## Background
A hospital robotics laboratory builds its own research equipment. It studies how people who cannot stand unaided change posture indoors, and needs a robotic powered wheelchair whose drives and controls its engineers can reach and alter.

## Goals
- Carry an 80 kg rider, who drives it by hand.
- Raise him from sitting to standing with his trunk upright: thighs through at least 60°, in 20 to 40 s. Seated, recline his back by at least 25° and lift his legs by at least 60°.
- Drag his clothes no more than 50 mm along the seat as he rises.
- Hold him standing on a level floor, without tipping when tilted 10° in any direction.
- Bear his full weight on one foot, towards the toes, and a 600 N palm on the front end of an arm pad.
- Reach 5 km/h on the level and climb 1 in 12 ramps with him seated.
- If power fails, keep him up. One attendant must be able to lower him with 50 N or less at the hand, and to push the chair.
- Stop everything at one button, even with one electrical fault present.

## Constraints
- At most 700 mm wide, and 1,250 mm long with the back upright.
- At most 130 kg without the rider.
- 24 V, 500 W system, fed by two stocked 12 V, 35 Ah sealed batteries, each 195 x 130 x 170 mm. They are changed without dismantling the chair.
- The laboratory's floor lead charges at 27.6 V and 8 A. It must come free unharmed if the chair moves off.
- Closing gaps within reach of fingers stay at 25 mm or more (ISO 13854).
- Five chairs a year. This is a premium product: function and ease of change come before cost.
- The maker is a small prototype machine shop. It has no budget for moulds or dies, and its mill takes nothing longer than 600 mm.

---

**What the chair must carry**

At its limits the chair weighs 130 + 80 = 210 kg, or 2,060 N. The cases that size it are:
- 785 N on one foot near the toes
- 600 N on an armrest
- the rise to standing
- a 1 in 12 ramp

**Decisions**

1. **Bolted plates instead of a welded frame.** Two 10 mm 6061 chassis plates stand 388 mm apart, tied by cross bars, most of them dowelled. A welded tube frame would need machining after welding to line up the stand drive, pivots and axles. Here each plate gets its bores in one set-up, and one pattern serves both sides. Steel plates of equal thickness would turn about 16 kg of frame into 46 kg and use up the mass limit.

2. **Motors above the axles.** A 220 W gearmotor with brake and encoder reaches to 20 mm from the middle plane. In line with the axle it would block the battery bay. I put it 183 mm higher and drive the axle by toothed belt. The batteries lie on their sides and draw out to the rear underneath.
   - Ratio: 16 x 36/22 = 26.2. At 2,300 rpm the 355 mm wheel gives 5.9 km/h.
   - The ramp asks (171 N slope + 31 N rolling) x 0.1775 / 2 = 18 N m a wheel. The drive is rated at 22 N m.
   - Control limits each wheel to 45 N m, which pulls the belt with 45 / 0.0458 = 980 N against its 1,400 N.

3. **Cranks and rods raise the seat.** A screw actuator is the obvious alternative. The seat lug moves 215 mm, and an actuator of the leg lift's build measures 210 mm plus stroke when shut. That is 425 mm hung from a lug 480 mm above the floor, which leaves 55 mm at most beneath it. Instead, a 160:1 strain wave unit turns two 110 mm cranks through 110°, and 347 mm rods lift the seat by 70°.
   - I estimate 235 N m at the cranks, or 255 N m while speeding up.
   - The unit is rated at 178 N m at 2,000 rpm, with a 281 N m limit for mean load and 484 N m peak. Here the motor turns at only about 95 rpm.
   - The 2.3 N m motor gives 368 N m before losses, so it works near its own rating.

4. **Holding and lowering without power.** The stand brake gives 3 N m on the rotor, about 480 N m at the cranks. It has no release, so nobody can leave it open. An attendant winds the rotor round against it through a 1:1 belt: 3 / 0.125 = 24 N at the handle, 50 turns. The wheel brakes do have hand levers, for pushing.

5. **The back stays upright by geometry.** The recline actuator is the lower link of a parallelogram with the seat. A back driven separately would have to follow the seat in step, and a fault would tilt a standing rider. With the seat fully raised, his whole weight on the front ends of the arm pads gives 785 x 0.426 / 0.076 = 4.4 kN on the actuator, so I take 6 kN. A 3 kN unit would be overloaded. Seated, the arms hang on it too, because blocks under the side boxes would close on fingers: a 600 N palm asks 600 x 0.426 / 0.083 = 3.1 kN.

6. **The seat pan slides.** The seat pivots behind and below the knee, so the thighs travel about 190 mm along it. A link and rocker slide the pan, on ball rails, by 163 mm the same way.

7. **A foot that comes down only for standing.** The caster wheels sweep 110 mm round stems that stand 120 mm behind the footplate, so the casters cannot move forward. Standing, the common centre of mass is estimated 10 mm behind their contact, too near the edge. A fixed foot under the toes would have to clear 245 / 12 = 20 mm at a ramp's start, and would then let the chair drop by that much. A lever on the cranks' cross shaft lowers a rubber foot 245 mm ahead of the casters. It ends on dead centre, so floor load cannot turn the shaft. Two small rollers catch the seated rider.

8. **Leg support.** Standing weight asks 785 x 0.19 / 0.107 = 1.4 kN of its 3 kN actuator. If one hanger takes everything, its section at the lower thread for the calf plate sees 785 x 0.142 = 111 N m. At 10 mm thick that falls on about 270 mm³, or 410 MPa: 6061 would yield, and 7075, which yields at about 500 MPa, would keep too little in hand under a standing man. So the hangers are 7075 and 20 mm thick below the knee, which gives about 740 mm³ and 150 MPa there. The narrowest place, higher up, sees 785 x 0.158 = 124 N m over about 750 mm³, or 165 MPa. Only the knee eye is milled down to 10 mm, to pass its bracket. The footplate is 8 mm 6061: 78 N m over 2,133 mm³ is 37 MPa. At the hangers' front screws the toes bend it by 785 x 0.084 = 66 N m, which gathers round those screws: the stress there is still to be worked out.

9. **Armrests.** A 10 mm plate core carries the palm: at its weakest screw hole, 90 N m over about 1,100 mm³ is 82 MPa. Printed PA12 shells round it hold the controls. The core is 725 mm long, too long for the mill, so it is laser-cut and drilled on a jig.

10. **Stopping.** Two separate channels run through the stop button to two force-guided relays. Either relay opens all three brake coils and one safe-torque-off input of each drive, and relay contacts are read back before a start. The first channel also drops the actuators' contactor. If that welds shut, only the control board can stop them, so the second channel must get a contactor of its own in their feed. The seat rises only with the knee strap buckled, back upright and legs down, and with the chair within 1° of level by a tilt sensor on the control board. It comes down at any tilt. Postures move only while a key is held.

**Making five a year**

- Plates: laser-cut 6061, then bored and reamed on the mill where pins or bearings sit. 7075 is cut over size and milled all round, because the laser cracks its edge.
- Cross bars: sawn flat bar, tapped in the ends.
- Forks and housings: milled from block, or turned with related seats in one chucking.
- Pivot pins: stainless 420, hardened and ground.
- Covers and trays: 5052 sheet, laser-cut and folded where needed.
- Shells and belt covers: powder-printed PA12, which needs no mould.
- Bought: gearmotors, reducer, actuators, wheels, ball rails, drives, brakes, straps and a magnetic breakaway charging plug.

**Assembly, cables and service**

1. Press in pins and bushes; build the stand drive on the bench.
2. Join plates and bars; fit stand drive, cross shaft and outrigger.
3. Fit wheel drives, rear panel, tray and electronics deck.
4. Add actuators, seat frame, cranks, rods and leg support.
5. Add side beams with casters, panels, wheels, straps and pan.
6. Fit back, armrests and headrest. The arm cables run close to the seat and hip axes, so that movement mostly twists them.
7. Slide the batteries in last. Two screws free their gate.

**Check against the brief**

| Target | Verdict |
|---|---|
| Rider 80 kg, one foot, 600 N palm | Static stress met in the metal parts worked above, save at the footplate's screws. The hip bar's soft dowels could see 600 x 0.426 / 0.04 = 6.4 kN each, or 326 MPa in shear: hardened ones must replace them. Fatigue at the hangers' threads has yet to be worked out; the printed shells may sink 1 to 3 mm, to be tested |
| Rise 60°, 20 to 40 s | 70° met by the linkage; 31 s needs an estimated torque near the motor's rating, to be tested |
| Recline 25°, legs 60° | Met: 30°, 70° |
| Drag 50 mm | About 30 mm estimated; to be tested |
| Standing tilt 10° | 20° forward and 14° diagonally with the casters swung inward, from an estimated centre of mass 690 mm high; to be tested, above all mid-rise, before the foot lands |
| 5 km/h; 1 in 12 | Met: 5.9 km/h; 18 of 22 N m |
| Power failure | Met: the brake holds 480 against 235 N m, and 24 of 50 N lowers him. Wheel brakes release by hand; pushing asks 31 N plus the gearmotors' drag, to be measured |
| Stop with one fault | Designed in, save for the actuators' second contactor, which must be added; to be tested |
| Width 700, length 1,250 | Met: 630 over the tyres, or 669 while a caster swings out in a turn; 1,071, or 1,122 with the headrest tilted back |
| Mass 130 kg | 100 to 115 kg estimated; to be weighed |
| 24 V, 500 W | 24 V met; the ramp at full speed asks 202 N x 1.63 m/s = 330 W at the wheels, and the whole draw is to be measured |
| Batteries, charging lead | Batteries met: rear gate, 12 mm between cases and rear panel; 15 A breakaway plug for 8 A, its release under a sideways pull to be tested |
| 25 mm finger gaps | Met at the cranks' upper stops (26 mm) and between the side boxes and the beams (39 mm); missed in places, such as where the boxes come down to 12 mm from the push rods' upper ends and where the outrigger folds up to 4 mm under the footplate, guarded only by the held key. The outrigger's arm must be reshaped to fold no nearer than 25 mm to the footplate, its ramp clearance to be worked out, and the other places be opened or covered |
| Five a year, no moulds, 600 mm mill | Met: the longest milled piece, a back rib, is about 515 mm |
| Drives and controls in reach | Met: drives' plugs with the seat stood up, arm boards behind four-screw lids |

Weak spots:
- There are no rear anti-tip wheels. The casters lift at about 52 N m a wheel seated and 34 reclined, so control stops at 45 and 25. A lighter rider narrows that margin. Rear anti-tip wheels must be added beside the batteries' way out, their reach and height worked out for the reclined rider and a ramp's start.
- With the rider standing, the braked rear wheels carry almost nothing. Grip then depends on the rubber foot, so standing is for level floors. Hospital-bed casters with a central lock must replace these, so that the cross shaft can lock wheel and swivel as the seat rises; their room between hangers and cranks is still to be checked. The tilt sensor keeps the seat from rising on slopes.

The model that follows does not yet have the changes I call for here. All of them hold up its release, because each one prevents a fall or a crushed finger.

design.py (build123d, millimetres) builds the pieces and their assembly, and ends with product, the parts list, where each made piece names the folder of its shop programs. Its other words: bodies: what moves as one, the first standing still; joins: how the copies of a body hold; joints: a tree, each at 0 in the pose drawn; stops: copies that meet at the end of a range; loops: pins that close a linkage; couples: gears, screws, belts and cables; followers: pushed along until they touch; rolls: how it runs on the floor; cables: drawn only; order: each copy with the way it comes from, and how far; show: about six seconds of the product at work; along: threaded on before the wire is fixed; carries: the load of its use; yearly: how many are made in a year; spec: the ratings, loads, sizes and flows of such a product; drives: what moves each axis; tools: tool points with their payload; tolerances: datums, sizes and fits that matter, by piece. Part 1 of 6:

FILE: design.py
"""Robotic powered wheelchair: rear-wheel drive, with a standing seat, a reclining back and a rising leg support.

x runs rearward from the rear axle, y to the rider's right and z up. A place in the side view is (x, z);
a size named _Y is a distance from the middle plane, and holds on both sides.
"""

import functools
import math

from build123d import *


def toward(point, length, angle):
    """The place that lies length away from point, at an angle from +x toward +z."""
    return point[0] + length * math.cos(math.radians(angle)), point[1] + length * math.sin(math.radians(angle))


def slanted(origin, angle, along, across=0):
    """The place (along, across) in a frame that stands at origin, turned by angle."""
    return toward(toward(origin, along, angle), across, angle + 90)


def bearing_to(a, b):
    return math.degrees(math.atan2(b[1] - a[1], b[0] - a[0]))


def circle_of(count, diameter, start=0, centre=(0, 0)):
    return [toward(centre, diameter / 2, start + 360 * k / count) for k in range(count)]


def either_side(point, pitch, angle):
    return [toward(point, way * pitch / 2, angle) for way in (-1, 1)]


def at(point, y=0):
    return [point[0], y, point[1]]


def arm_angle(pivot, arm, target, link):
    """Where an arm points when a link joins its end to target."""
    span = math.dist(pivot, target)
    return bearing_to(pivot, target) - math.degrees(math.acos((arm**2 + span**2 - link**2) / (2 * arm * span)))


# ---------------------------------------------------------------- stock and fits
PLATE, THIN_PLATE, SHEET, THIN_SHEET = 10, 5, 3, 2
CLEAR = {3: 3.4, 4: 4.5, 5: 5.5, 6: 6.6, 8: 9}  # clearance holes, ISO 273 medium
PITCH = {3: 0.5, 4: 0.7, 5: 0.8, 6: 1, 8: 1.25, 10: 1.5, 12: 1.75, 16: 2}
LEAD_IN, TIGHT, RUNNING = 0.5, 0.03, 0.04  # chamfer; interference and play on a diameter
SEAT_GRIP, EASY = 0.02, 0.12  # interference of a bearing's N7 seat; play of a large pilot or a square
LIGHT_GRIP, BONDED = 0.01, 0.03  # interference of a thin bearing's k5 journal; play of a seat with retaining compound
LEFT, RIGHT = SIDES = (-1, 1)

# ---------------------------------------------------------------- link pivots
PIN_D, PIN_HEAD, PIN_GROOVE, PIN_TIP, PIN_ROOT = 12, (18, 2), (10, 1.25), 2, 0.4  # groove for a DIN 6799 size 10 clip
BUSH_D, BUSH_FLANGE = 14, (20, 1)
PIVOT_GAP, END_PLAY = 1.5, 0.6  # between two plates on one pin; behind the clip, where rolled plate may be 0.5 over
STUD_D, STUD_SPIGOT, STUD_THREAD, STUD_WASHER = 20, PLATE - 0.5, 20, 1.6  # an overhung pin stands on its flange, drawn tight by an M8 screw
LUG_SPIGOT, LUG_THREAD, LUG_SINK, HEAD_SINK = 4.5, 13, 17.92, PIN_HEAD[0] + 1  # room for a sunk ISO 10642 M8 head, and for a pin's head
EYE_D, EYE_WIDTH, EYE_PIN_HEAD, EYE_PIN_GROOVE = 10, 20, (15, 2), (8, 1.05)  # groove for a DIN 6799 size 8 clip
CLEVIS_WIDTH, CLEVIS_HEIGHT, CLEVIS_REACH, CLEVIS_BASE, CLEVIS_NOSE, CLEVIS_PITCH = 36, 30, 30, 14, 11, 18
CLEVIS_GAP = EYE_WIDTH + 0.6

# ---------------------------------------------------------------- layers across the chair
CHASSIS_Y = 194  # inner faces of chassis plates and back supports
OUTER_Y = CHASSIS_Y + PLATE
RAIL_Y = CHASSIS_Y - PIVOT_GAP - PLATE
HANGER_Y = OUTER_Y - PIVOT_GAP - PLATE
SHANK_THICK, SHANK_FROM = 20, 25  # the hangers' thickness below the knee, and how far below it that begins
SHANK_Y = HANGER_Y - (SHANK_THICK - PLATE) / 2
ROD_Y = 209
CRANK_Y = ROD_Y + PLATE + PIVOT_GAP
BEAM_Y, BEAM_THICK = 234, 20
CASTER_Y = BEAM_Y + BEAM_THICK / 2
WHEEL_Y = 277
MOTOR_PLATE_Y = CHASSIS_Y - PLATE
PULLEY_Y, PULLEY_WIDTH, GUARD_Y = 197, 26, 227
BAR_WIDTH, BAR_THICK, BAR_PITCH = 40, 20, 20  # cross bars and their end screws
DOWEL_D, DOWEL_LENGTH = 5, 20
LIGHTENING_D, TRAY_BAR_HOLES_Y = 24, (16, 48, 80, 142)

# ---------------------------------------------------------------- rear drive
TYRE_D, TYRE_WIDTH, RIM_D, SPOKES, SPOKE_ANGLE = 355, 76, 236, 5, -10  # 3.00-8
AXLE = (0, TYRE_D / 2)
MOTOR_RISE = 183  # centre distance of a 600-8M belt
MOTOR = toward(AXLE, MOTOR_RISE, 90)
BELT_PITCH, BELT_WIDTH, BELT_BACK, PITCH_LINE = 8, 20, 2.4, 0.686  # HTD 8M
MOTOR_TEETH, AXLE_TEETH, GEARBOX_RATIO = 22, 36, 16
GEARBOX_D, GEARBOX_LENGTH, GEARBOX_PILOT, GEARBOX_CIRCLE, GEARBOX_SHAFT = 90, 52, 50, 75, 19
MOTOR_LENGTH, BRAKE_LENGTH, BRAKE_CIRCLE, ENCODER_LENGTH, ENCODER_CIRCLE = 70, 28, 70, 14, 46
BELT_TAKE_UP, STUB_D, STUB_FLAT = 4, 10, 4  # the motor's tail shaft has a flat for the brake
AXLE_D, AXLE_BEARING, AXLE_BEARING_GAP = 20, (20, 42, 12), 40  # 6004
JACK, JACK_SIZE, JACK_PITCH, JACK_OFFSET, JACK_SCREW = (0, 298), (40, 16, 20), 26, 13, 30  # its screw lifts the gearbox and holds the belt taut
RELEASE_ANGLE, RELEASE_ROOT, RELEASE_REACH, RELEASE_TILT, RELEASE_STRIP = 55, 36, 100, 10, (10, 4)  # the brakes' hand levers
OUTLET_ANGLE = RELEASE_ANGLE + 60  # the motor's leads leave in line with one of the brake's screws
AXLE_Y, AXLE_END_Y, AXLE_COLLAR = 127, 310, (26, 4)
AXLE_HOUSING_D, AXLE_FLANGE_D, AXLE_SPIGOT_D, AXLE_CIRCLE = 54, 84, 50, 68
HUB_Y, HUB_LENGTH = 241, 44
AXLE_SHOULDER, AXLE_RELIEF = HUB_Y + HUB_LENGTH - AXLE_Y - 1.5, 3.5  # short of the hub's face, so that the nut clamps the whole stack
KEY, KEY_DEPTH = 6, 3.5  # DIN 6885 A 6 x 6
PULLEY_KEY, WHEEL_KEY = KEYWAYS = (PULLEY_Y + PULLEY_WIDTH / 2 - AXLE_Y, 25), (HUB_Y + HUB_LENGTH / 2 - AXLE_Y, 36)  # middle and length
GUARD_R, TAIL_X, TAIL_LOW = 53, 112, 296
SHROUD_WALL, SHROUD_ARM = 2.5, 5
GUARD_WINDOW = [(45, 326, 5), (84, 326, 5), (84, 404, 5)]
PANEL_POSTS = [(95, 385), (95, 315)]
GUARD_POSTS = [(0, 268), *PANEL_POSTS]
MOTOR_PLATE_BOLTS = [(-92, z) for z in (200, 258, 316, 374)]
MOTOR_PLATE_DOWELS = [(-92, 229), (-92, 345)]

# ---------------------------------------------------------------- casters and anti-tip rollers
CASTER_D, CASTER_WIDTH, CASTER_CORE_D, STEM_X, TRAIL = 140, 32, 94, -450, 40
CASTER_AXLE = (STEM_X + TRAIL, CASTER_D / 2)
CROWN_Z, CROWN_THICK, CROWN_LENGTH, FORK_GAP, FORK_PITCH, FORK_HOLE = 139, 12, 36, 38, 24, 6.2
FORK_SCREWS = either_side((STEM_X, CROWN_Z + CROWN_THICK / 2), FORK_PITCH, 0)
CASTER_BEARING, CASTER_BEARING_GAP = (8, 22, 7), 20  # 608
HOUSING_D, HOUSING_Z, HOUSING_TOP, STAY_WIDTH, STAY_TOP = 50, 152, 204, 36, 192
STEM_BEARING, STEM_BEARING_Z, STEM_BEARING_GAP, STEM_HEAD = (17, 40, 12), 156, 12, (24, 2.5)  # 6203
STEM_HEAD_Z = STEM_BEARING_Z + 2 * STEM_BEARING[2] + STEM_BEARING_GAP
HOUSING_ROOF, FOOT_PITCH, STEM_ROOM, STEM_GROOVE, STEM_THREAD = 5.5, 22, 34, (42.5, 1.85), 20
STAY_SCREWS = [(STEM_X + dx, z) for dx in (-11, 11) for z in (161, 183)]
FRONT_BAR = (-495, 160)
TIP_Y, TIP_POST = 100, (50, 25, 74)
TIP_SCREWS = [(FRONT_BAR[0] + dx, 88) for dx in (-17, 0, 17)]
TIP_WINDOW, TIP_WINDOW_SIZE = (-502, 66), (20, 9)
ROLLER, ROLLER_D, ROLLER_SLEEVE_D = (-503, 43), 50, 12  # they catch the chair with its rider seated; the outrigger carries him standing

# ---------------------------------------------------------------- side frames
BEAM_SLOPE, BEAM_LOW, BEAM_TOP, BEAM_END, BEAM_KNEE_X, BEAM_FOOT = 41, 414, 467, -66, -212, 44
TIE_EYE, TIE_EYE_D, TIE_EYE_SINK = (STEM_X, 239), 16, 2
BEAM_HEEL = (STEM_X + BEAM_FOOT / 2, HOUSING_TOP)
BEAM_BEND = toward(BEAM_HEEL, (BEAM_LOW - HOUSING_TOP) / math.sin(math.radians(BEAM_SLOPE)), BEAM_SLOPE)
BEAM_NECK = (BEAM_HEEL[0], TIE_EYE[1] + BEAM_FOOT / 2)
BEAM_RISE = bearing_to(BEAM_NECK, (BEAM_KNEE_X, BEAM_TOP))
CRANK_GUARD, CRANK_GUARD_SIZE, CRANK_GUARD_PITCH, CRANK_GUARD_OFFSET = toward(BEAM_NECK, 100, BEAM_RISE), (100, 30), 70, 2  # on the beam's upper edge
SPACER, SPACER_SIZE = (-105, 440), (62, 40)
SPACER_SCREWS = [(SPACER[0] + dx, SPACER[1] + dz) for dx in (-21, 21) for dz in (-10, 10)]
PANEL_LOW = 135
PANEL_SCREWS = [(-90, 170), (-90, 352), (-250, 160), (-230, 350)]

# ---------------------------------------------------------------- seat and its stand-up linkage
SEAT_PIVOT, SEAT_TILT, THIGH, RAIL_DEPTH, STAND_ANGLE = (-394, 550), -2.5, 380, 34, 70
HIP = toward(SEAT_PIVOT, THIGH, SEAT_TILT)
LUG, LUG_R, RAIL_EYE = (177, -62), 14, (34, 5)  # on the seat rail, from its pivot; the eye takes a cable tie
ROD_TOP = slanted(SEAT_PIVOT, SEAT_TILT, *LUG)
SEAT_BARS, SEAT_BAR_WIDTH, SEAT_BAR_PITCH, SEAT_BAR_SINK = (72, 328), 30, 16, (11, 3.5)
SEAT_FRONT, SEAT_REAR, SEAT_WIDTH, SEAT_CORNER, PAN_HEIGHT = -128, 356, 378, 30, RAIL_DEPTH / 2 + 3
HARNESS_D, CLIP_Y, CLIP_WALL, CLIP_REACH, NUT_HOLE = 7, 100, 1.5, 13, 6.4  # the harness's clips lie under the seat bars; hole for an M5 clinch nut
PAN_VENT, PAN_VENTS, PAN_VENT_PITCH = (220, 20), 10, 45
FOAM, FOAM_EDGE, CLOTH = 40, 12, 1
CRANK, CRANK_ARM, CRANK_DISC_R, CRANK_NOSE_R, ROD_LENGTH = (-440, 275), 110, 66, 16, 347


def crank_angle(stand):
    """Where the crank arm points when the seat has risen by that angle."""
    return arm_angle(CRANK, CRANK_ARM, slanted(SEAT_PIVOT, SEAT_TILT + stand, *LUG), ROD_LENGTH)


CRANK_TURN = crank_angle(0)
CRANK_SWEEP = crank_angle(STAND_ANGLE) - CRANK_TURN
ROD_FOOT = toward(CRANK, CRANK_ARM, CRANK_TURN)
# Each crank's flank meets a post that many degrees past each end of the controller's range. The lower post lies behind the side panel;
# the upper one stands in the open, and keeps more than the 25 that a finger needs (ISO 13854) at full stand
STOP_R, OVERRUN = 112, (0.5, 14.5)
STOP_LEAD = math.degrees(math.asin((CRANK_NOSE_R + STUD_D / 2) / STOP_R))
CRANK_STOPS = [toward(CRANK, STOP_R, CRANK_TURN - OVERRUN[0] - STOP_LEAD), toward(CRANK, STOP_R, CRANK_TURN + CRANK_SWEEP + OVERRUN[1] + STOP_LEAD)]

# The seat turns behind and below the rider's knee, so his thighs move 190 up along it as he is stood. A link from the chassis swings a rocker
# on the right rail, and the rocker's roller slides pan, cushion and lap belt 160 the same way
GUIDE, GUIDE_FRONT, GUIDE_Y, GUIDE_HEIGHT, GUIDE_PITCH, GUIDE_HOLES = (480, 12, 8), -125, 140, 13, 25, 19  # size 12 miniature ball rail
CARRIAGE, CARRIAGE_PITCH, CARRIAGE_THREAD, CARRIAGE_SINK = (45, 27, 10), 20, 3.5, (6.5, 3)
SEAT_BAR_HEIGHT = PAN_HEIGHT - GUIDE_HEIGHT - BAR_THICK / 2
ROCKER_LUG, ROCKER_ARM, ROCKER_TAIL, ROCKER_BEND, ROCKER_Y = (185, -105), 105, 85, 170, RAIL_Y - PIVOT_GAP - PLATE
PAN_ANCHOR, PAN_LINK = (-362, 440), 210
ROCKER = slanted(SEAT_PIVOT, SEAT_TILT, *ROCKER_LUG)
ROCKER_TURN = 2 * bearing_to(ROCKER, PAN_ANCHOR) - arm_angle(ROCKER, ROCKER_TAIL, PAN_ANCHOR, PAN_LINK) - ROCKER_BEND
ROCKER_TIP, ROCKER_FOOT = toward(ROCKER, ROCKER_ARM, ROCKER_TURN), toward(ROCKER, ROCKER_TAIL, ROCKER_TURN + ROCKER_BEND)
FOLLOWER_D, FOLLOWER_WIDTH, FOLLOWER_STUD = 12, 7, 9.5
YOKE_ALONG, YOKE_Y = toward(ROCKER_LUG, ROCKER_ARM, ROCKER_TURN - SEAT_TILT)[0], ROCKER_Y - PIVOT_GAP - PLATE
YOKE_WIDTH, YOKE_BASE, YOKE_SLOT, YOKE_ENDS, YOKE_SCREWS = 30, (120, 10), FOLLOWER_D + 0.1, (18, 92), (-52, -30, 30, 52)  # the slot's ends, under the pan

# Stand drive. Lengths run outboard from the inner face of the chassis plate.
REDUCER_D, REDUCER_LENGTH, REDUCER_PILOT, OUTPUT_D, STAND_RATIO = 142, 30, 116, 110, 160  # size 32 strain wave unit
REDUCER_HOLES = circle_of(12, 132, 15)
OUTPUT_HOLES = circle_of(16, 100)
OUTPUT_FACE = CRANK_Y - CHASSIS_Y
CLAMP_RING_D, CRANK_SINK = 160, (9.5, 5)
DRIVE_FLANGE, DRIVE_D, DRIVE_END, END_PLATE, CAP_D, CAP_END = 12, 108, -92, 10, 90, -141
WAVE_FACE, WAVE_BORE, WAVE_FLANGE_D = -42, 36, 60
WAVE_HOLES = circle_of(4, 50)
STATOR_D, STATOR_SEAT, STATOR_STACK, ROTOR_BORE = 85, -60, 23, 42  # frameless 85 x 23 motor
TAIL_BEARING, TAIL_D, TAIL_END = (40, 52, 7), 38, -165  # 6808
END_PLATE_HOLES = circle_of(6, 98)
STAND_BRAKE_LENGTH, STAND_BRAKE_FLANGE, STAND_ENCODER_LENGTH = 22, 3, 10
STAND_BRAKE_HOLES, STAND_ENCODER_HOLES = circle_of(3, 72, 30), circle_of(2, 54)
LEAD_ANGLE, MOTOR_LEAD, BRAKE_LEAD, LEAD_D = 25, -51, -129, 12  # cable holes
CROSS_SHAFT_D, SQUARE, SQUARE_ROUND, SQUARE_CORNER, SHAFT_THREAD = 30, 22, 27, 3.2, 20
HUB_BORE, SHAFT_FLOAT = CROSS_SHAFT_D + 2 * RUNNING, 0.4  # each crank lies free between shoulder and washer, so that no bearing is preloaded
IDLER_BEARING, IDLER_END = (50, 80, 16), -28  # 6010
IDLER_ENCODER_HOLES = circle_of(2, 81)
RING_HUB_D, RING_HUB_END = 40, IDLER_END - STAND_ENCODER_LENGTH - 10  # the crank encoder's hub has its set screw outside the case

# The stand brake has no release. A dead chair is wound down against it, with the main switch off: 50 turns of a handle, at 25 N or less,
# on a square at the left side, which a belt joins to the rotor
WINDER_RISE, WINDER_TEETH, WINDER_PITCH, WINDER_BELT = 92.5, 36, 5, (9, 1.7)  # centre distance of a 365-5M belt; its width and back
WINDER = toward(CRANK, WINDER_RISE, 90)
WINDER_SQUARE, WINDER_END, WINDER_HUBS, WINDER_HUB_LENGTH, WINDER_FACE = 10, 25, (50, 30), 8, 14
WINDER_BAR, WINDER_RING_D, WINDER_COVER_R, WINDER_COVER_END, WINDER_EAR = 15, 116, 35, TAIL_END - 5, (40, 70)
HANDLE_D, HANDLE_SHANK, HANDLE_GRIP, HANDLE_CLIP = 16, 85, 80, 12  # it is kept in two clips behind the back bars

# ---------------------------------------------------------------- outrigger
# A lever on the cross shaft lowers a rubber foot under the toes as the seat rises. It ends on dead centre, so the foot's load can't turn the shaft.
OUTRIGGER, OUTRIGGER_TAIL, OUTRIGGER_BOSS_R = (FRONT_BAR[0], FRONT_BAR[1] - BAR_THICK / 2 - CLEVIS_REACH), 140, 13
SHAFT_LEVER, SHAFT_LEVER_LEAD, SHAFT_LEVER_WIDTH, LINK_LENGTH = 31, 75, 50, 189  # the lever leads the cranks by that angle
SOLE, SOLE_SIZE, SOLE_STUD = (-655, 0), (30, 6), 10  # lowered, it stands on the floor
LINK_Y = EYE_WIDTH / 2 + PIVOT_GAP + PLATE / 2


def lever_pin(sweep):
    return toward(CRANK, SHAFT_LEVER, CRANK_TURN + SHAFT_LEVER_LEAD + sweep)


def tail_angle(sweep):
    """Where the outrigger's tail points when the cranks have turned by that angle."""
    return arm_angle(OUTRIGGER, OUTRIGGER_TAIL, lever_pin(sweep), LINK_LENGTH)


LINK_TOP, LINK_FOOT = lever_pin(0), toward(OUTRIGGER, OUTRIGGER_TAIL, tail_angle(0))
OUTRIGGER_SWING = tail_angle(CRANK_SWEEP) - tail_angle(0)
FOOT_SEAT = slanted(OUTRIGGER, -OUTRIGGER_SWING, SOLE[0] - OUTRIGGER[0], SOLE[1] + SOLE_SIZE[1] - OUTRIGGER[1])

# ---------------------------------------------------------------- leg support
KNEE, HANGER_ANGLE, LEG_ANGLE = (-520, 446), -99, 70
KNEE_SCREWS = [(-422, 520), (-452, 492), (-502, 362)]
CALF_DROP = 100
CALF_BAR = toward(KNEE, CALF_DROP, HANGER_ANGLE)
LEG_EYE = toward(CALF_BAR, BAR_THICK / 2 + CLEVIS_REACH, HANGER_ANGLE + 90)
LEG_ANCHOR = (-165, 390)
LEG_BAR = toward(LEG_ANCHOR, BAR_THICK / 2 + CLEVIS_REACH, 0)
FOOT_Z, FOOT_REAR, FOOT_THICK, TOE_X = 80, -570, 8, -638
FOOT_FRONT, FOOT_CORNERS, TREAD, TREAD_Y = -770, (40, 8), (170, 150, 1), 100  # it reaches under the ball of the foot
FOOT_SCREWS_X = (-626, -603, -580)
CALF_PLATE_DROP, CALF_PLATE_HEIGHT, CALF_PLATE_PITCH, CALF_PAD = 245, 150, 110, (140, 370, 6)  # behind the calves and heels
ACTUATOR_SHUT, LEG_STROKE, RECLINE_STROKE = 330, 120, 50  # their end switches lie at or just past the ends of each range

# ---------------------------------------------------------------- what holds the standing rider
# The padded knee strap is parked under the seat's edge, its tongue on a magnet. To stand, the seated rider lifts the tongue off, passes the strap round
# the front of his shins, clicks it into the buckle on the right horn and pulls it tight. The buckle's switch frees the stand drive and blocks the leg lift.
KNEE_STRAP, HORN_R, KEEPER, KEEPER_SIZE = (-503, 507), 13, (-486, 499), (16, 5, 6)
KNEE_STRAP_AHEAD, KNEE_STRAP_ROOT, KNEE_PAD, KNEE_BUCKLE, KNEE_STALK = 19, 10, (100, 300, 12), (56, 46, 22), (18, 2)
WEBBING, BUCKLE = (50, 1.5), (56, 64, 10)
LAP_BELT_ALONG, LAP_BELT_Y, CHEST_STRAP_UP, CHEST_STRAP_Y = 300, 170, 200, 160

# ---------------------------------------------------------------- back frame
SUPPORT_X, SUPPORT_WIDTH, SUPPORT_DEPTH, SUPPORT_TOP, SUPPORT_NOSE, SUPPORT_BEND = 90, 26, 28, 824, -105, 62
LEVER = (47, -85)  # from the hip to the recline eye, and from the seat pivot to its anchor: a parallelogram
RECLINE_EYE = (HIP[0] + LEVER[0], HIP[1] + LEVER[1])
RECLINE_ANCHOR = (SEAT_PIVOT[0] + LEVER[0], SEAT_PIVOT[1] + LEVER[1])
HIP_BAR, HIP_BAR_WIDTH, HIP_BAR_THICK, HIP_BAR_PITCH, HIP_DOWEL_PITCH = (RECLINE_EYE[0], HIP[1]), 50, 25, 18, 40  # the recline bar is its twin
FORK_BASE, ANCHOR_REACH = 22, 38
RECLINE_BAR = toward(RECLINE_ANCHOR, HIP_BAR_THICK / 2 + ANCHOR_REACH, 180)
RECLINE_ANGLE = 30
LEVER_HOLES = [(x, y) for x in (-18, 18) for y in (-9, 9)]
BACK_BARS = [(SUPPORT_X, 660), (SUPPORT_X, 785)]
BACK_X = SUPPORT_X - BAR_THICK / 2
BACK_LOW, BACK_KINK, BACK_LEAN, BACK_UPPER, BACK_WIDTH, BACK_BEND = 638, 812, 16, 368, 368, 6
BACK_CORNERS, LUMBAR_LOW = (25, 90), 652  # the seat's rear edge slides past under the lumbar cushion
BACK_SCREWS_Y, RIB_SCREWS_UP = (-140, -60, 60, 140), (90, 290)
BACK_UPPER_START = toward((BACK_X + BACK_BEND, BACK_KINK), BACK_BEND, 180 - BACK_LEAN)
RIB_DEPTH = 30

# ---------------------------------------------------------------- armrests
CORE_THICK, ARM_WIDTH, ARM_WALL, ARM_EDGE = PLATE, 72, 3, 12
ARM_Y = OUTER_Y + CORE_THICK
ARM_FRONT, ARM_SEAM, ARM_REAR, ARM_TOP, ARM_LOW, POD_LOW, ARM_WAIST = -618, -262, 107, 828, 731, 738, 795
BOX_FRONT, BOX_REAR, BOX_LOW, BOX_TOP, BOX_DEPTH = -243, -39, 506, 730, 42
BOX = ((BOX_FRONT + BOX_REAR) / 2, (BOX_LOW + BOX_TOP) / 2)
ARM_NOSE = [(ARM_REAR, ARM_LOW, 20), (ARM_REAR, ARM_TOP, 14), (ARM_FRONT, ARM_TOP, 14), (ARM_FRONT, POD_LOW, 22),
            (-503, POD_LOW, 40), (-437, ARM_WAIST, 40), (-250, ARM_WAIST, 50)]
FRONT_BOSSES = [(-602, 819), (-590, 747), (-450, 819), (-290, 819)]
REAR_BOSSES = [(-235, 819), (-215, 740), (55, 819), (55, 740)]
ARM_LEDGE = (-590, 86)  # between these the shells' top wall lies on the core, and ribs carry it across to the outer wall
ARM_RIBS_X, ARM_RIB_DEPTH = (-465, -430, -395, -360, -325, -266, -258, -205, -170, -135, -100, -62, -25, 12), 15
BOX_SCREWS = [(BOX[0] + dx, BOX[1] - 62) for dx in (-84, 84)]
LID, LID_SIZE, LID_WINDOW = (BOX[0], 660), (188, 120), (140, 84)  # over the arm board's plugs
LID_SCREWS = [(x, LID[1] + dz) for x, _ in BOX_SCREWS for dz in (-50, 50)]
COVER_SCREWS, COVER_POST = [(-81, 810), (88, 810)], 70
CORE_SCREWS = [(-90, HIP[1]), (-58, HIP[1])]
PAD_FRONT, PAD_REAR, PAD_WIDTH, PAD_THICK = -440, ARM_REAR - 3, 66, 8
CONTROL_Y, PAD_Y = ARM_Y + 34, OUTER_Y + 3 + PAD_WIDTH / 2
JOYSTICK_X, JOYSTICK_HOLE_PITCH, STOP_X, TOGGLE_X, LAMP_X, BUTTONS_X = -567, 38, -490, -412, -515, (-585, -562, -539)
SWITCH_BARREL = 12
ARM_LEAD_X, BOX_LEAD_Z, ARM_LEAD_Y, ARM_LEAD_D, LEAD_SLOT = -198, 570, ARM_Y + 20, 16, 10  # cable holes, slotted so that a finished loom is laid in
ARM_BOARD, ARM_BOARD_SIZE, ARM_BOARD_PITCH = (BOX[0], 640), (80, 60), (72, 52)

# ---------------------------------------------------------------- headrest
NECK, HEAD, HEAD_BOSS_R, HEAD_SWING = (250, 1115), (287, 1316), 14, 15
STOP_PIN_D, STOP_PIN_R, STOP_SEAT, STOP_SLOT, CLAMP_HOLE = 4, 9, 3.98, 4.2, 6.1
MOUNT_REACH, MOUNT_WIDTH, MOUNT_SLOT, MOUNT_BASE, MOUNT_WEB, MOUNT_PITCH = 37, 20, PLATE + 0.2, (28, 50, 10), 4, 38
HEAD_PAD = toward(HEAD, MOUNT_REACH, 180)
PAD_SECTION = [(20, 102), (-8, 95), (-35, 62), (-48, 20), (-46, -30), (-30, -72), (-2, -82), (13, -68),
               (2, -35), (-4, 0), (-2, 40), (14, 66), (30, 84)]
HEAD_PAD_WIDTH, WING_SWEEP, WING_DROP, WING_ROOT = 240, 46, 10, -22  # the wings' tips lie ahead of and below WING_ROOT

# ---------------------------------------------------------------- batteries and electrics
# The branch fuses lie behind a lid in the rear panel; the drives' plugs are reached with the seat stood up. The batteries lie on their sides, one behind
# the other, with their terminals to the rear. To change them, open the main switch, take off the gate (two screws) and draw them out under the motors.
BATTERY, POST_D, POST_Y, POST_SLEEVE = (195, 130, 170), 16, 108, (22, 15.5, 60)  # rubber sleeves on the posts press on the cases' ends
BATTERY_PAD, BATTERY_FOAM, GATE_SQUEEZE = (180, 42), 15, 4  # closed-cell pads above and behind the cases take up their tolerance
DECK = (-208, 0)
TRAY_BARS = either_side((DECK[0], 142), 215, 0)
TRAY_Z, TRAY_FRONT = TRAY_BARS[0][1] + BAR_THICK / 2, -336
TRAY_SIZE, TRAY_LIP, TRAY_FLOOR = (388, 240), 25, TRAY_Z + THIN_SHEET
BATTERIES_X = [TRAY_FRONT + THIN_SHEET + k * BATTERY[2] for k in range(2)]
GATE_X, GATE_SIZE, GATE_HEIGHT, GATE_HOLES = BATTERIES_X[1] + BATTERY[2] + BATTERY_FOAM - GATE_SQUEEZE, (34, 190), 50, [(4, -70), (4, 70)]
POSTS = [(x, side * POST_Y) for x, _ in TRAY_BARS for side in SIDES]
POST_LENGTH, POST_THREAD, CLINCH_HOLE, CLINCH_LENGTH = BATTERY[1] + BATTERY_FOAM, 15, 4.2, 10
DECK_Z, DECK_SIZE = TRAY_FLOOR + POST_LENGTH, (245, 360)
DECK_TOP = DECK_Z + THIN_PLATE
MODULE, MODULE_SIZE, MODULE_PITCH = (-222, -124), (150, 104, 32), (138, 84)
SERVO, SERVO_SIZE, SERVO_PITCH = (-270, 50), (110, 50, 26), (100, 0)
BOARD, BOARD_SIZE, BOARD_PITCH, BOARD_THICK, BOARD_CORNER, BOARD_LIFT = (-222, 129), (150, 96), (140, 86), 1.6, 3, 8
THERMAL_PAD, THERMAL_PAD_SIZE = (27.5, -24), (50, 18)  # under the control board's two bridges
SWITCH, SWITCH_PITCH, SWITCH_STROKE = (ROD_TOP[0], 451), 20, (-1.5, 1.5)
REAR_PANEL_Z, REAR_PANEL_LIP = (TAIL_LOW, 408), 35
CONTACTOR, BREAKER, BUS, INLET, DIODE = (-40, 338), (60, 345), (-118, 322), (-136, 378), (-72, 384)  # (y, z) on the rear panel
RELAYS = [(30, 386), (125, 386)]
CONTACTOR_PITCH, BREAKER_PITCH, BREAKER_HOLE, BUS_PITCH, FUSE_HOLE = 58, 60, (38, 20), 78, (54, 30)
RELAY_PITCH, RELAY_STUDS, INLET_PITCH, INLET_HOLE, PLUG_REACH, PLUG_BOOT, PLUG_ANGLE = 72, (-21, -7, 7, 21), 46, (26, 26), 22, 44, -58
PLUG_FACE, PLUG_TONGUE = 10, (16, 10, 5)  # behind the rear panel's inner face; the tongue keys the plug
BOARD_PLUGS = {"supply": (68, 12), "coil": (68, -14), "recline": (48, -40), "leg lift": (20, -40), "drives": (-18, -40), "seat switch": (-44, -40),
               "left arm": (-66, -16), "right arm": (-66, 16), "knee buckle": (-51, 40)}  # on the control board
ARM_PLUGS = {"harness": (33, 0), "joystick": (-34, 0), "stop": (-18, -22), "keys": (-14, 22), "lamp": (25.5, 24)}  # on an arm board


# ================================================================ sketch and feature helpers
UP = (Align.CENTER, Align.CENTER, Align.MIN)
DOWN = (Align.CENTER, Align.CENTER, Align.MAX)


def boss(centre, radius):
    """A round end for outline(), concentric with a hole."""
    return centre[0], centre[1], radius, True


def outline(corners):
    """A face through corners, counter-clockwise: (x, y), (x, y, fillet radius) or boss()."""
    radii = [c[2] if len(c) == 4 else 0 for c in corners]
    runs = []
    for a, ra, b, rb in zip(corners, radii, corners[1:] + corners[:1], radii[1:] + radii[:1]):
        normal = bearing_to(a, b) - math.degrees(math.acos((ra - rb) / math.dist(a[:2], b[:2])))
        runs.append([toward(a, ra, normal), toward(b, rb, normal), normal + 90])
    for corner, before, after in zip(corners, runs[-1:] + runs, runs):
        if len(corner) == 3:
            cut = corner[2] * abs(math.tan(math.radians(after[2] - before[2]) / 2))
            before[1], after[0] = toward(corner, -cut, before[2]), toward(corner, cut, after[2])
    edges = []
    for (start, end, way), following in zip(runs, runs[1:] + runs[:1]):
        edges.append(Edge.make_line(start, end))
        if math.dist(end, following[0]) > 1e-6:
            edges.append(Edge.make_tangent_arc(end, toward((0, 0), 1, way), following[0]))
    return Face(Wire(edges))


def corners_of(pitch, centre=(0, 0)):
    """The holes of a rectangular pattern; a pitch of 0 leaves a pair."""
    return sorted({(centre[0] + i * pitch[0] / 2, centre[1] + k * pitch[1] / 2) for i in (-1, 1) for k in (-1, 1)})


def datum(origin=(0, 0), height=0):
    """The plane on which places of the side view are drawn, for a plate whose own origin is at origin."""
    return Plane(origin=(-origin[0], -origin[1], height))


def face_at(origin, normal):
    """A face square to a main axis. Its own x is the piece's x, or the piece's y on a face that looks along x."""
    return Plane(origin, x_dir=(0, 1, 0) if normal[0] else (1, 0, 0), z_dir=normal)


def holes(face, places, diameter, depth=None):
    """Plain holes into a face, through if no depth is given."""
    with Locations(face), Locations(*places):
        if depth:
            Cylinder(diameter / 2, depth, align=DOWN, mode=Mode.SUBTRACT)
        else:
            Hole(diameter / 2)


def bores(face, places, diameter, length=PLATE):
    """H7 holes through that length, with a lead-in at each end."""
    with Locations(face), Locations(*places), Locations(Location(), Location((0, 0, -length), (180, 0, 0))):
        CounterSinkHole(diameter / 2, diameter / 2 + LEAD_IN, counter_sink_angle=90)


def tapped(face, places, thread, depth):
    """Blind threads, drilled three pitches deeper."""
    holes(face, places, thread, depth)
    holes(face, places, round(thread - PITCH[thread] + 0.01, 1), depth + 3 * PITCH[thread])


def turned(profile, mode=Mode.ADD):
    """Revolves (diameter, z) corners about z; a third number chamfers that corner."""
    points = [Vector(c[0] / 2, 0, c[1]) for c in profile]
    path = []
    for corner, before, here, after in zip(profile, points[-1:] + points, points, points[1:] + points[:1]):
        path += [here + (p - here).normalized() * corner[2] for p in (before, after)] if len(corner) > 2 else [here]
    revolve(Face(Wire.make_polygon(path)), Axis.Z, mode=mode)


def flange(root, outward, length, height, thick, radius, angle=90):
    """Bends a flange toward +z from the edge of a sheet that lies on z = 0. height is its straight part."""
    centre = (0, thick + radius)
    inner, outer = ([toward(centre, r, k * angle / 2 - 90) for k in range(3)] for r in (radius, radius + thick))
    tips = [toward(outer[2], height, angle), toward(inner[2], height, angle)]
    section = Wire([Edge.make_three_point_arc(*outer), *Wire.make_polygon([outer[2], *tips, inner[2]], close=False).edges(),
                    Edge.make_three_point_arc(*inner[::-1]), Edge.make_line(inner[0], outer[0])])
    extrude(Plane(root, x_dir=outward, z_dir=Vector(outward).cross(Vector(0, 0, 1))) * Face(section), length / 2, both=True)


def folded_tray(size, depth, thick, edges):
    """A sheet of that outer size with flanges on the named edges, as ((1, 0), ...); corners between two flanges are relieved."""
    bend, relief = 2 * thick, thick + 0.5
    low = [-size[k] / 2 + bend * any(e[k] < 0 for e in edges) for k in (0, 1)]
    high = [size[k] / 2 - bend * any(e[k] > 0 for e in edges) for k in (0, 1)]
    with Locations((*low, 0)):
        Box(high[0] - low[0], high[1] - low[1], thick, align=Align.MIN)
    notches = [((high if a[0] > 0 else low)[0], (high if b[1] > 0 else low)[1]) for a in edges if a[0] for b in edges if b[1]]
    if notches:
        with Locations(*notches):
            Box(2 * relief, 2 * relief, thick, align=UP, mode=Mode.SUBTRACT)
    for edge in edges:
        k = 0 if edge[1] else 1  # the axis along this edge
        start, end = low[k] + relief * any(e[k] < 0 for e in edges), high[k] - relief * any(e[k] > 0 for e in edges)
        root = [0, 0, 0]
        root[k], root[1 - k] = (start + end) / 2, (high if edge[1 - k] > 0 else low)[1 - k]
        flange(tuple(root), (*edge, 0), end - start, depth - bend, thick, thick)


def tube(outside, bore, length, edge=0.3):
    with BuildPart() as part:
        turned([(bore, 0), (outside, 0, edge), (outside, length, edge), (bore, length)])
    return part.part


def cross_bar(length, plain=(), threaded=(), width=BAR_WIDTH, thick=BAR_THICK, end=(8, BAR_PITCH, 19), dowels=()):
    """Flat bar along z, tapped twice in each end. plain, threaded: (diameter, [(x, z), ...]) through its faces."""
    with BuildPart() as bar:
        Box(width, thick, length)
        for way in (-1, 1):
            face = face_at((0, 0, way * length / 2), (0, 0, way))
            tapped(face, either_side((0, 0), end[1], 0), end[0], end[2])
            if dowels:
                holes(face, dowels, DOWEL_D, DOWEL_LENGTH - PLATE + 3)
        for diameter, places in (*plain, *threaded):
            holes(Plane.XZ.offset(thick / 2), places, diameter)
    return bar.part


def clip_end(journal, length, groove):
    """The corners of a journal's end: a clip groove at length, and a tip."""
    end = length + groove[1] + PIN_TIP
    return [(journal, length), (groove[0], length), (groove[0], length + groove[1]), (journal, length + groove[1]), (journal, end, LEAD_IN), (0, end)]


def headed_pin(head, seat, journal, length, groove):
    """Head below z = 0; a seat (diameter, length), and a journal up to length."""
    step = [(seat[0], 0, PIN_ROOT), (seat[0], seat[1]), (journal, seat[1] + 0.5)] if seat else [(journal, 0, PIN_ROOT)]
    with BuildPart() as pin:
        turned([(0, -head[1]), (head[0], -head[1], LEAD_IN), (head[0], 0), *step, *clip_end(journal, length, groove)])
    return pin.part


def stud(length, beyond=(), seat=STUD_SPIGOT, thread=STUD_THREAD):
    """A spigot below z = 0, tapped M8; a flange of that length; and the corners of what lies beyond it."""
    spigot = PIN_D - RUNNING
    with BuildPart() as part:
        turned([(0, -seat), (spigot, -seat, LEAD_IN), (spigot, 0, PIN_ROOT), (STUD_D, 0, 0.3), (STUD_D, length, 0.3), *(beyond or [(0, length)])])
        tapped(face_at((0, 0, -seat), (0, 0, -1)), [(0, 0)], 8, thread)
    return part.part


def link_outline(length):
    """A flat link with an eye at each end."""
    return outline([boss((0, 0), 14), (35, -10, 60), (length - 35, -10, 60), boss((length, 0), 14), (length - 35, 10, 60), (35, 10, 60)])


def fork(height, reach, base):
    """An actuator fork: base on z = 0, pin along y at reach."""
    with BuildSketch(Plane.XZ) as side:
        add(outline([(-height / 2, 0), (height / 2, 0), (height / 2, base, 10), boss((0, reach), CLEVIS_NOSE), (-height / 2, base, 10)]))
    extrude(side.sketch, CLEVIS_WIDTH / 2, both=True)
    with Locations((0, 0, reach - CLEVIS_REACH + CLEVIS_BASE)):
        Box(height, CLEVIS_GAP, reach, align=UP, mode=Mode.SUBTRACT)
    bores(Plane.XZ.offset(CLEVIS_WIDTH / 2), [(0, reach)], EYE_D, CLEVIS_WIDTH)


def cushion(shape, thick=FOAM, edge=FOAM_EDGE):
    """A slab on z = 0 with its top edge rounded."""
    with BuildPart() as slab:
        extrude(shape, thick)
        fillet(slab.faces().sort_by(Axis.Z)[-1].edges(), edge)
    return slab.part


def cloth_over(shape_of, board=0):
    """Cloth stretched over a cushion, and down over the edge of the board beneath it."""
    with BuildPart() as cover:
        add(cushion(shape_of(CLOTH), FOAM + board + CLOTH, FOAM_EDGE + CLOTH))
        add(cushion(shape_of(0), FOAM + board), mode=Mode.SUBTRACT)
    return cover.part


def mirrored(left):
    with BuildPart() as right:
        add(left)
        mirror(about=Plane.XY, mode=Mode.REPLACE)
    return right.part


# ================================================================ standard parts
HEX_KEY = {3: 2.5, 4: 3, 5: 4, 6: 5, 8: 6}
SPANNER = {3: 5.5, 4: 7, 5: 8, 6: 10, 8: 13, 10: 16, 12: 18, 16: 24}


def hexagon(flats, low, high, mode=Mode.ADD):
    with BuildSketch(Plane.XY.offset(low)) as section:
        RegularPolygon(flats / 2, 6, major_radius=False)
    extrude(section.sketch, high - low, mode=mode)


@functools.cache
def cap_screw(d, length):
    """ISO 4762."""
    head = {3: 5.5, 4: 7, 5: 8.5, 6: 10, 8: 13}[d]
    with BuildPart() as screw:
        turned([(0, -length), (d, -length, d / 10), (d, 0), (head, 0), (head, d, d / 12), (0, d)])
        hexagon(HEX_KEY[d], 0.45 * d, d, Mode.SUBTRACT)
    return screw.part


@functools.cache
def button_screw(d, length):
    """ISO 7380."""
    head, high = {3: 5.7, 4: 7.6, 5: 9.5, 6: 10.5, 8: 14}[d], 0.55 * d
    with BuildPart() as screw:
        turned([(0, -length), (d, -length, d / 10), (d, 0), (head, 0), (head, 0.15 * high), (0.82 * head, 0.62 * high), (0.5 * head, high), (0, high)])
        hexagon(0.6 * d, 0.35 * high, high, Mode.SUBTRACT)
    return screw.part


def sunk_screw(d, length):
    """ISO 10642; the top of its head lies on z = 0."""
    with BuildPart() as screw:
        turned([(0, -length), (d, -length, d / 10), (d, -0.62 * d), (2.24 * d, 0), (0, 0)])
        hexagon(0.625 * d, -0.45 * d, 0, Mode.SUBTRACT)
    return screw.part


def set_screw(d, length):
    """ISO 4026; its socket end lies on z = 0."""
    with BuildPart() as screw:
        turned([(0, -length), (d, -length, d / 10), (d, 0), (0, 0)])
        hexagon(d / 2, -d / 2, 0, Mode.SUBTRACT)
    return screw.part


@functools.cache
def lock_nut(d):
    """ISO 7040."""
    body, high = {4: (3.2, 5), 5: (4.7, 6.2), 6: (5.2, 7), 8: (6.8, 9.2), 16: (14.8, 19.6)}[d]
    with BuildPart() as nut:
        hexagon(SPANNER[d], 0, body)
        turned([(0, body), (0.94 * SPANNER[d], body), (0.8 * SPANNER[d], high), (0, high)])
        Hole(d / 2)
    return nut.part


def thin_nut(d):
    """ISO 4035."""
    with BuildPart() as nut:
        hexagon(SPANNER[d], 0, d / 2)
        Hole(d / 2)
    return nut.part


def clinch_nut():
    """M5, on a sheet that lies below z = 0."""
    with BuildPart() as nut:
        turned([(5, -0.9), (NUT_HOLE, -0.9), (NUT_HOLE, 0), (8.7, 0), (8.7, 2), (5, 2)])
    return nut.part


def washer(bore, outside, thick):
    with BuildPart() as part:
        turned([(bore, 0), (outside, 0), (outside, thick), (bore, thick)])
    return part.part


def clip(bore, outside, thick, gap):
    """An open retaining ring: DIN 6799 on a pin, DIN 472 in a bore."""
    with BuildPart() as ring:
        add(washer(bore, outside, thick))
        Box(outside, gap, thick, align=(Align.MIN, Align.CENTER, Align.MIN), mode=Mode.SUBTRACT)
    return ring.part


def inner_ring(bore, outside, width):
    land = bore + 0.32 * (outside - bore)
    with BuildPart() as ring:
        turned([(bore, 0, 0.3), (land, 0), (land, width), (bore, width, 0.3)])
    return ring.part


def outer_ring(bore, outside, width):
    """With its balls and seals, which stand back from the faces."""
    inside, land = bore + 0.32 * (outside - bore) + 0.2, outside - 0.3 * (outside - bore)
    with BuildPart() as ring:
        turned([(inside, 0.3), (land, 0.3), (land, 0), (outside, 0, 0.3), (outside, width, 0.3), (land, width), (land, width - 0.3), (inside, width - 0.3)])
    return ring.part


def bush():
    """Lined flanged bush; the flange lies below z = 0."""
    with BuildPart() as part:
        turned([(PIN_D, -BUSH_FLANGE[1]), (BUSH_FLANGE[0], -BUSH_FLANGE[1]), (BUSH_FLANGE[0], 0), (BUSH_D, 0), (BUSH_D, PLATE, 0.4), (PIN_D, PLATE)])
    return part.part


def dowel(d, length):
    with BuildPart() as pin:
        turned([(0, 0), (d, 0, d / 10), (d, length, d / 10), (0, length)])
    return pin.part


def hex_post(d, length):
    """Male and female hexagon spacer, standing on z = 0."""
    with BuildPart() as post:
        hexagon(SPANNER[d], 0, length)
        Cylinder(d / 2, 2 * d, align=DOWN)
        holes(Plane.XY.offset(length), [(0, 0)], d, min(length - 1.5, 2.5 * d))
    return post.part


def insert(d, length):
    with BuildPart() as part:
        turned([(d, -length), (d + 1, -length), (d + 1, 0), (d, 0)])
    return part.part


def parallel_key(length):
    """Lies along z, its middle at the origin, its underside on x = 0."""
    with BuildPart() as key:
        with BuildSketch(Plane.YZ):
            SlotOverall(length, KEY, rotation=90)
        extrude(amount=KEY)
    return key.part


def keyed_bore(d, low, high):
    """A hub's bore with its DIN 6885 keyway toward +x."""
    holes(Plane.XY.offset(high), [(0, 0)], d, high - low)
    with Locations((0, 0, low)):
        Box(d / 2 + 2.8, KEY, high - low, align=(Align.MIN, Align.CENTER, Align.MIN), mode=Mode.SUBTRACT)


def grommet():
    """For a sheet that lies below z = 0."""
    lip, bore = ARM_LEAD_D + 3, ARM_LEAD_D - 4
    with BuildPart() as part:
        turned([(bore, 0.8), (lip, 0.8), (lip, 0), (ARM_LEAD_D, 0), (ARM_LEAD_D, -THIN_SHEET), (lip, -THIN_SHEET), (lip, -THIN_SHEET - 0.8), (bore, -THIN_SHEET - 0.8)])
    return part.part


def cable_bush():
    with BuildPart() as part:
        turned([(LEAD_D - 3, 1.5), (LEAD_D + 3, 1.5, 0.5), (LEAD_D + 3, 0), (LEAD_D + 0.3, 0), (LEAD_D + 0.3, -2.5), (LEAD_D - 3, -2.5)])
    return part.part


def p_clip():
    """Its tab lies on z = 0; the cable runs along x."""
    with BuildPart() as part:
        with BuildSketch(Plane.YZ):
            with Locations((-6, 0)):
                Rectangle(CLIP_REACH + 6, CLIP_WALL, align=Align.MIN)
            with Locations((CLIP_REACH, CLIP_WALL + HARNESS_D / 2)):
                Circle(HARNESS_D / 2 + CLIP_WALL - 0.1)
                Circle(HARNESS_D / 2, mode=Mode.SUBTRACT)
        extrude(amount=5, both=True)
        holes(Plane.XY.offset(CLIP_WALL), [(0, 0)], CLEAR[5])
    return part.part

# ================================================================ chassis
def make_chassis_plate():
    """One plate serves both sides, so each has holes that stay empty."""
    with BuildPart() as plate:
        with BuildSketch(datum(CRANK)):
            add(outline([(-520, 147, 10), (-372, 147, 20), (-355, 130, 20), (-70, 130, 10), (-70, 465, 10), (-335, 465, 30), (-368, 497, 30),
                         boss(SEAT_PIVOT, RAIL_DEPTH / 2), (-464, 503, 15), boss(KNEE_STRAP, HORN_R), (-492, 472, 15), (-492, 410, 20), (-512, 385, 20), (-520, 300, 100)]))
            add(outline([(-474, 394, 12), (-430, 394, 12), (-430, 435, 12), (-474, 435, 12)]), mode=Mode.SUBTRACT)
            add(outline([(-385, 368, 12), (-160, 368, 15), (-190, 435, 15), (-330, 435, 15)]), mode=Mode.SUBTRACT)
            add(outline([(-340, 180, 20), (-125, 180, 20), (-125, 333, 20), (-340, 333, 20)]), mode=Mode.SUBTRACT)
        extrude(amount=PLATE)
        face = datum(CRANK, PLATE)
        bores(face, [CRANK], REDUCER_PILOT)
        holes(Plane.XY.offset(PLATE), REDUCER_HOLES, CLEAR[5])
        bores(face, [SEAT_PIVOT, PAN_ANCHOR, *CRANK_STOPS], PIN_D)
        bores(face, [WINDER], BUSH_D)
        bores(face, CHASSIS_DOWELS + MOTOR_PLATE_DOWELS, DOWEL_D)
        holes(face, CHASSIS_SCREWS + MOTOR_PLATE_BOLTS, CLEAR[8])
        holes(face, SPACER_SCREWS + STAY_SCREWS, CLEAR[6])
        holes(face, [*KNEE_SCREWS, KNEE_STRAP], 6)
        holes(face, [*PANEL_SCREWS, KEEPER], 4)
        holes(face, either_side(SWITCH, SWITCH_PITCH, 0), 3)
    return plate.part


CHASSIS_SCREWS = [*[p for bar in (FRONT_BAR, *TRAY_BARS) for p in either_side(bar, BAR_PITCH, 0)],
                  *either_side(RECLINE_BAR, HIP_BAR_PITCH, 90), *either_side(LEG_BAR, BAR_PITCH, 90)]
CHASSIS_DOWELS = [FRONT_BAR, *TRAY_BARS, *either_side(RECLINE_BAR, HIP_DOWEL_PITCH, 90)]
CLEVIS_HOLES = either_side((0, 0), CLEVIS_PITCH, 0)
TIP_HOLES = either_side((0, 0), BAR_PITCH, 0)


def make_front_bar():
    return cross_bar(2 * CHASSIS_Y, plain=[(CLEAR[6], CLEVIS_HOLES + [(x, side * TIP_Y) for side in SIDES for x, _ in TIP_HOLES])], dowels=[(0, 0)])


def make_tray_bar():
    return cross_bar(2 * CHASSIS_Y, plain=[(CLEAR[6], [(0, y) for _, y in POSTS[:2]]), (LIGHTENING_D, [(0, side * y) for side in SIDES for y in TRAY_BAR_HOLES_Y])], dowels=[(0, 0)])


def make_anchor_bar():
    """Has no dowels, so that it goes in after the deck."""
    return cross_bar(2 * CHASSIS_Y, plain=[(CLEAR[6], CLEVIS_HOLES)])


def make_left_side_beam():
    with BuildPart() as beam:
        with BuildSketch(datum(TIE_EYE)):
            add(outline([(STEM_X - BEAM_FOOT / 2, HOUSING_TOP), BEAM_HEEL, (*BEAM_BEND, 20), (BEAM_END, BEAM_LOW), (BEAM_END, BEAM_TOP),
                         (BEAM_KNEE_X, BEAM_TOP), (*BEAM_NECK, 15), boss(TIE_EYE, BEAM_FOOT / 2)]))
        extrude(amount=BEAM_THICK)
        with Locations((0, 0, BEAM_THICK)):
            CounterSinkHole(TIE_EYE_D / 2, TIE_EYE_D / 2 + TIE_EYE_SINK, counter_sink_angle=90)
        tapped(Plane.XY.reverse(), [(x - TIE_EYE[0], TIE_EYE[1] - z) for x, z in SPACER_SCREWS], 6, 12)
        tapped(face_at((0, HOUSING_TOP - TIE_EYE[1], BEAM_THICK / 2), (0, -1, 0)), either_side((0, 0), FOOT_PITCH, 0), 6, 16)
        for x, z in either_side(CRANK_GUARD, CRANK_GUARD_PITCH, BEAM_RISE):
            tapped(Plane((x - TIE_EYE[0], z - TIE_EYE[1], BEAM_THICK / 2 + CRANK_GUARD_OFFSET), z_dir=(*toward((0, 0), 1, BEAM_RISE + 90), 0)), [(0, 0)], 4, 10)
    return beam.part


def make_right_side_beam():
    return mirrored(make_left_side_beam())


def make_beam_spacer():
    with BuildPart() as block:
        Box(*SPACER_SIZE, BEAM_Y - OUTER_Y, align=UP)
        holes(datum(SPACER, BEAM_Y - OUTER_Y), SPACER_SCREWS, CLEAR[6])
    return block.part


def make_side_panel():
    """Covers the crank's sweep below the beam, 1 mm inside the beam's lower edge."""
    with BuildPart() as panel:
        with BuildSketch(datum(PANEL_SCREWS[0])):
            add(outline([(BEAM_END - 1, PANEL_LOW, 6), (BEAM_END - 1, BEAM_LOW - 1, 3), (BEAM_BEND[0] + 0.5, BEAM_LOW - 1, 20),
                         (*slanted(BEAM_HEEL, BEAM_SLOPE, 8, -1), 3), (BEAM_HEEL[0] + 7, 160, 10), (-370, PANEL_LOW, 20)]))
        extrude(amount=THIN_SHEET)
        holes(datum(PANEL_SCREWS[0], THIN_SHEET), PANEL_SCREWS, CLEAR[4])
    return panel.part


CRANK_GUARD_HOLES = either_side((0, -CRANK_GUARD_OFFSET), CRANK_GUARD_PITCH, 0)


def make_crank_guard():
    """Stands on the beam as high as the crank's lower flank ever rises, so that no gap opens between them for a finger."""
    length, height = CRANK_GUARD_SIZE
    with BuildPart() as guard:
        folded_tray((length, BEAM_THICK), height, THIN_SHEET, [(0, 1)])
        fillet(guard.edges().filter_by(Axis.Y).group_by(Axis.Z)[-1], 15)
        holes(Plane.XY.offset(THIN_SHEET), CRANK_GUARD_HOLES, CLEAR[4], THIN_SHEET)
    return guard.part


# ================================================================ rear drive
GEARBOX_HOLES = circle_of(4, GEARBOX_CIRCLE)
AXLE_HOLES = circle_of(6, AXLE_CIRCLE)
BRAKE_HOLES, ENCODER_HOLES = circle_of(3, BRAKE_CIRCLE, 60), circle_of(2, ENCODER_CIRCLE, 90)
TAIL = [boss(AXLE, GUARD_R), (TAIL_X, TAIL_LOW, 15), (TAIL_X, MOTOR[1] + GUARD_R, 6)]
AXLE_BORE_LENGTH = 2 * AXLE_BEARING[2] + AXLE_BEARING_GAP


def make_motor_plate():
    """The gearbox slides in slots to tension the belt."""
    with BuildPart() as plate:
        with BuildSketch(datum(AXLE)):
            add(outline([*TAIL, (-112, MOTOR[1] + GUARD_R, 10), (-112, 160, 10), (-58, 160, 12)]))
        extrude(amount=PLATE)
        with BuildSketch(Plane(origin=(0, MOTOR_RISE, 0))):
            SlotCenterToCenter(BELT_TAKE_UP, GEARBOX_PILOT + 0.4, rotation=90)
            with Locations(*GEARBOX_HOLES):
                SlotCenterToCenter(BELT_TAKE_UP, CLEAR[6], rotation=90)
        extrude(amount=PLATE, mode=Mode.SUBTRACT)
        face = datum(AXLE, PLATE)
        bores(face, [AXLE], AXLE_SPIGOT_D)
        bores(face, MOTOR_PLATE_DOWELS, DOWEL_D)
        holes(Plane.XY.offset(PLATE), AXLE_HOLES, 6)
        holes(face, either_side(JACK, JACK_PITCH, 0), 6)
        holes(face, MOTOR_PLATE_BOLTS, CLEAR[8])
        holes(face, GUARD_POSTS, CLEAR[6])
    return plate.part


def make_jack_block():
    """Lies on the motor plate's inner face, under the gearbox."""
    with BuildPart() as block:
        Box(*JACK_SIZE, align=UP)
        holes(Plane.XY.offset(JACK_SIZE[2]), either_side((0, 0), JACK_PITCH, 0), CLEAR[6])
        holes(Plane.XZ, [(0, JACK_OFFSET)], 6)
    return block.part


def make_belt_guard():
    with BuildPart() as guard:
        with BuildSketch(datum(AXLE)):
            add(outline([*TAIL, boss(MOTOR, GUARD_R)]))
            add(outline(GUARD_WINDOW), mode=Mode.SUBTRACT)
        extrude(amount=SHEET)
        holes(datum(AXLE, SHEET), [AXLE, MOTOR], 32)
        holes(datum(AXLE, SHEET), circle_of(4, GEARBOX_CIRCLE, centre=MOTOR), CLEAR[8])  # a key reaches the gearbox screws
        holes(datum(AXLE, SHEET), GUARD_POSTS, CLEAR[6])
    return guard.part


def make_belt_shroud():
    """Keeps fingers from the belt: it is nipped between motor plate and guard, and located by its eyes on the two rear posts."""
    with BuildPart() as shroud:
        with BuildSketch(datum(AXLE)):
            add(outline([boss(AXLE, GUARD_R), boss(MOTOR, GUARD_R)]))
            with Locations(*PANEL_POSTS):
                Rectangle(PANEL_POSTS[0][0], SHROUD_ARM, align=(Align.MAX, Align.CENTER))
                Circle(POST_D / 2 + 0.2 + SHROUD_WALL)
                Circle(POST_D / 2 + 0.2, mode=Mode.SUBTRACT)
            add(outline([boss(AXLE, GUARD_R - SHROUD_WALL), boss(MOTOR, GUARD_R - SHROUD_WALL)]), mode=Mode.SUBTRACT)
        extrude(amount=GUARD_Y - CHASSIS_Y)
    return shroud.part


def make_guard_post():
    return tube(POST_D, CLEAR[6], GUARD_Y - CHASSIS_Y, LEAD_IN)


def make_axle_housing():
    """z runs outboard from the inner bearing's shoulder. Both 6004 seats are one bore; groove for a DIN 472 ring 42 x 1.75."""
    seat, plate, end, groove = AXLE_BEARING[1] - SEAT_GRIP, MOTOR_PLATE_Y - AXLE_Y, CHASSIS_Y + 2 - AXLE_Y, AXLE_BORE_LENGTH + 0.1
    with BuildPart() as housing:
        turned([(36, -3), (AXLE_HOUSING_D, -3, 1), (AXLE_HOUSING_D, plate - PLATE), (AXLE_FLANGE_D, plate - PLATE, LEAD_IN), (AXLE_FLANGE_D, plate, LEAD_IN),
                (AXLE_SPIGOT_D - RUNNING, plate), (AXLE_SPIGOT_D - RUNNING, end, LEAD_IN), (seat, end, LEAD_IN), (seat, groove + 1.85), (44.5, groove + 1.85),
                (44.5, groove), (seat, groove), (seat, 0), (36, 0)])
        holes(Plane.XY.offset(plate), AXLE_HOLES, CLEAR[6])
    return housing.part


def make_axle():
    """z runs outboard from the collar; M16 behind a relief."""
    thread, end = AXLE_SHOULDER + AXLE_RELIEF, AXLE_END_Y - AXLE_Y
    with BuildPart() as axle:
        turned([(0, -AXLE_COLLAR[1]), (AXLE_COLLAR[0], -AXLE_COLLAR[1], LEAD_IN), (AXLE_COLLAR[0], 0), (AXLE_D, 0), (AXLE_D, AXLE_SHOULDER, LEAD_IN),
                (13, AXLE_SHOULDER), (13, thread), (16, thread), (16, end, 1.5), (0, end)])
        with BuildSketch(Plane.YZ.offset(AXLE_D / 2 - KEY_DEPTH)):
            for middle, length in KEYWAYS:
                with Locations((0, middle)):
                    SlotOverall(length, KEY, rotation=90)
        extrude(amount=KEY, mode=Mode.SUBTRACT)
    return axle.part


def make_bearing_spacer():
    return tube(AXLE_COLLAR[0], AXLE_D + 0.2, AXLE_BEARING_GAP)


def make_pulley_spacer():
    return tube(AXLE_COLLAR[0], AXLE_D + 0.2, PULLEY_Y - AXLE_Y - AXLE_BORE_LENGTH)


def make_wheel_spacer():
    return tube(28, AXLE_D + 0.2, HUB_Y - PULLEY_Y - PULLEY_WIDTH)
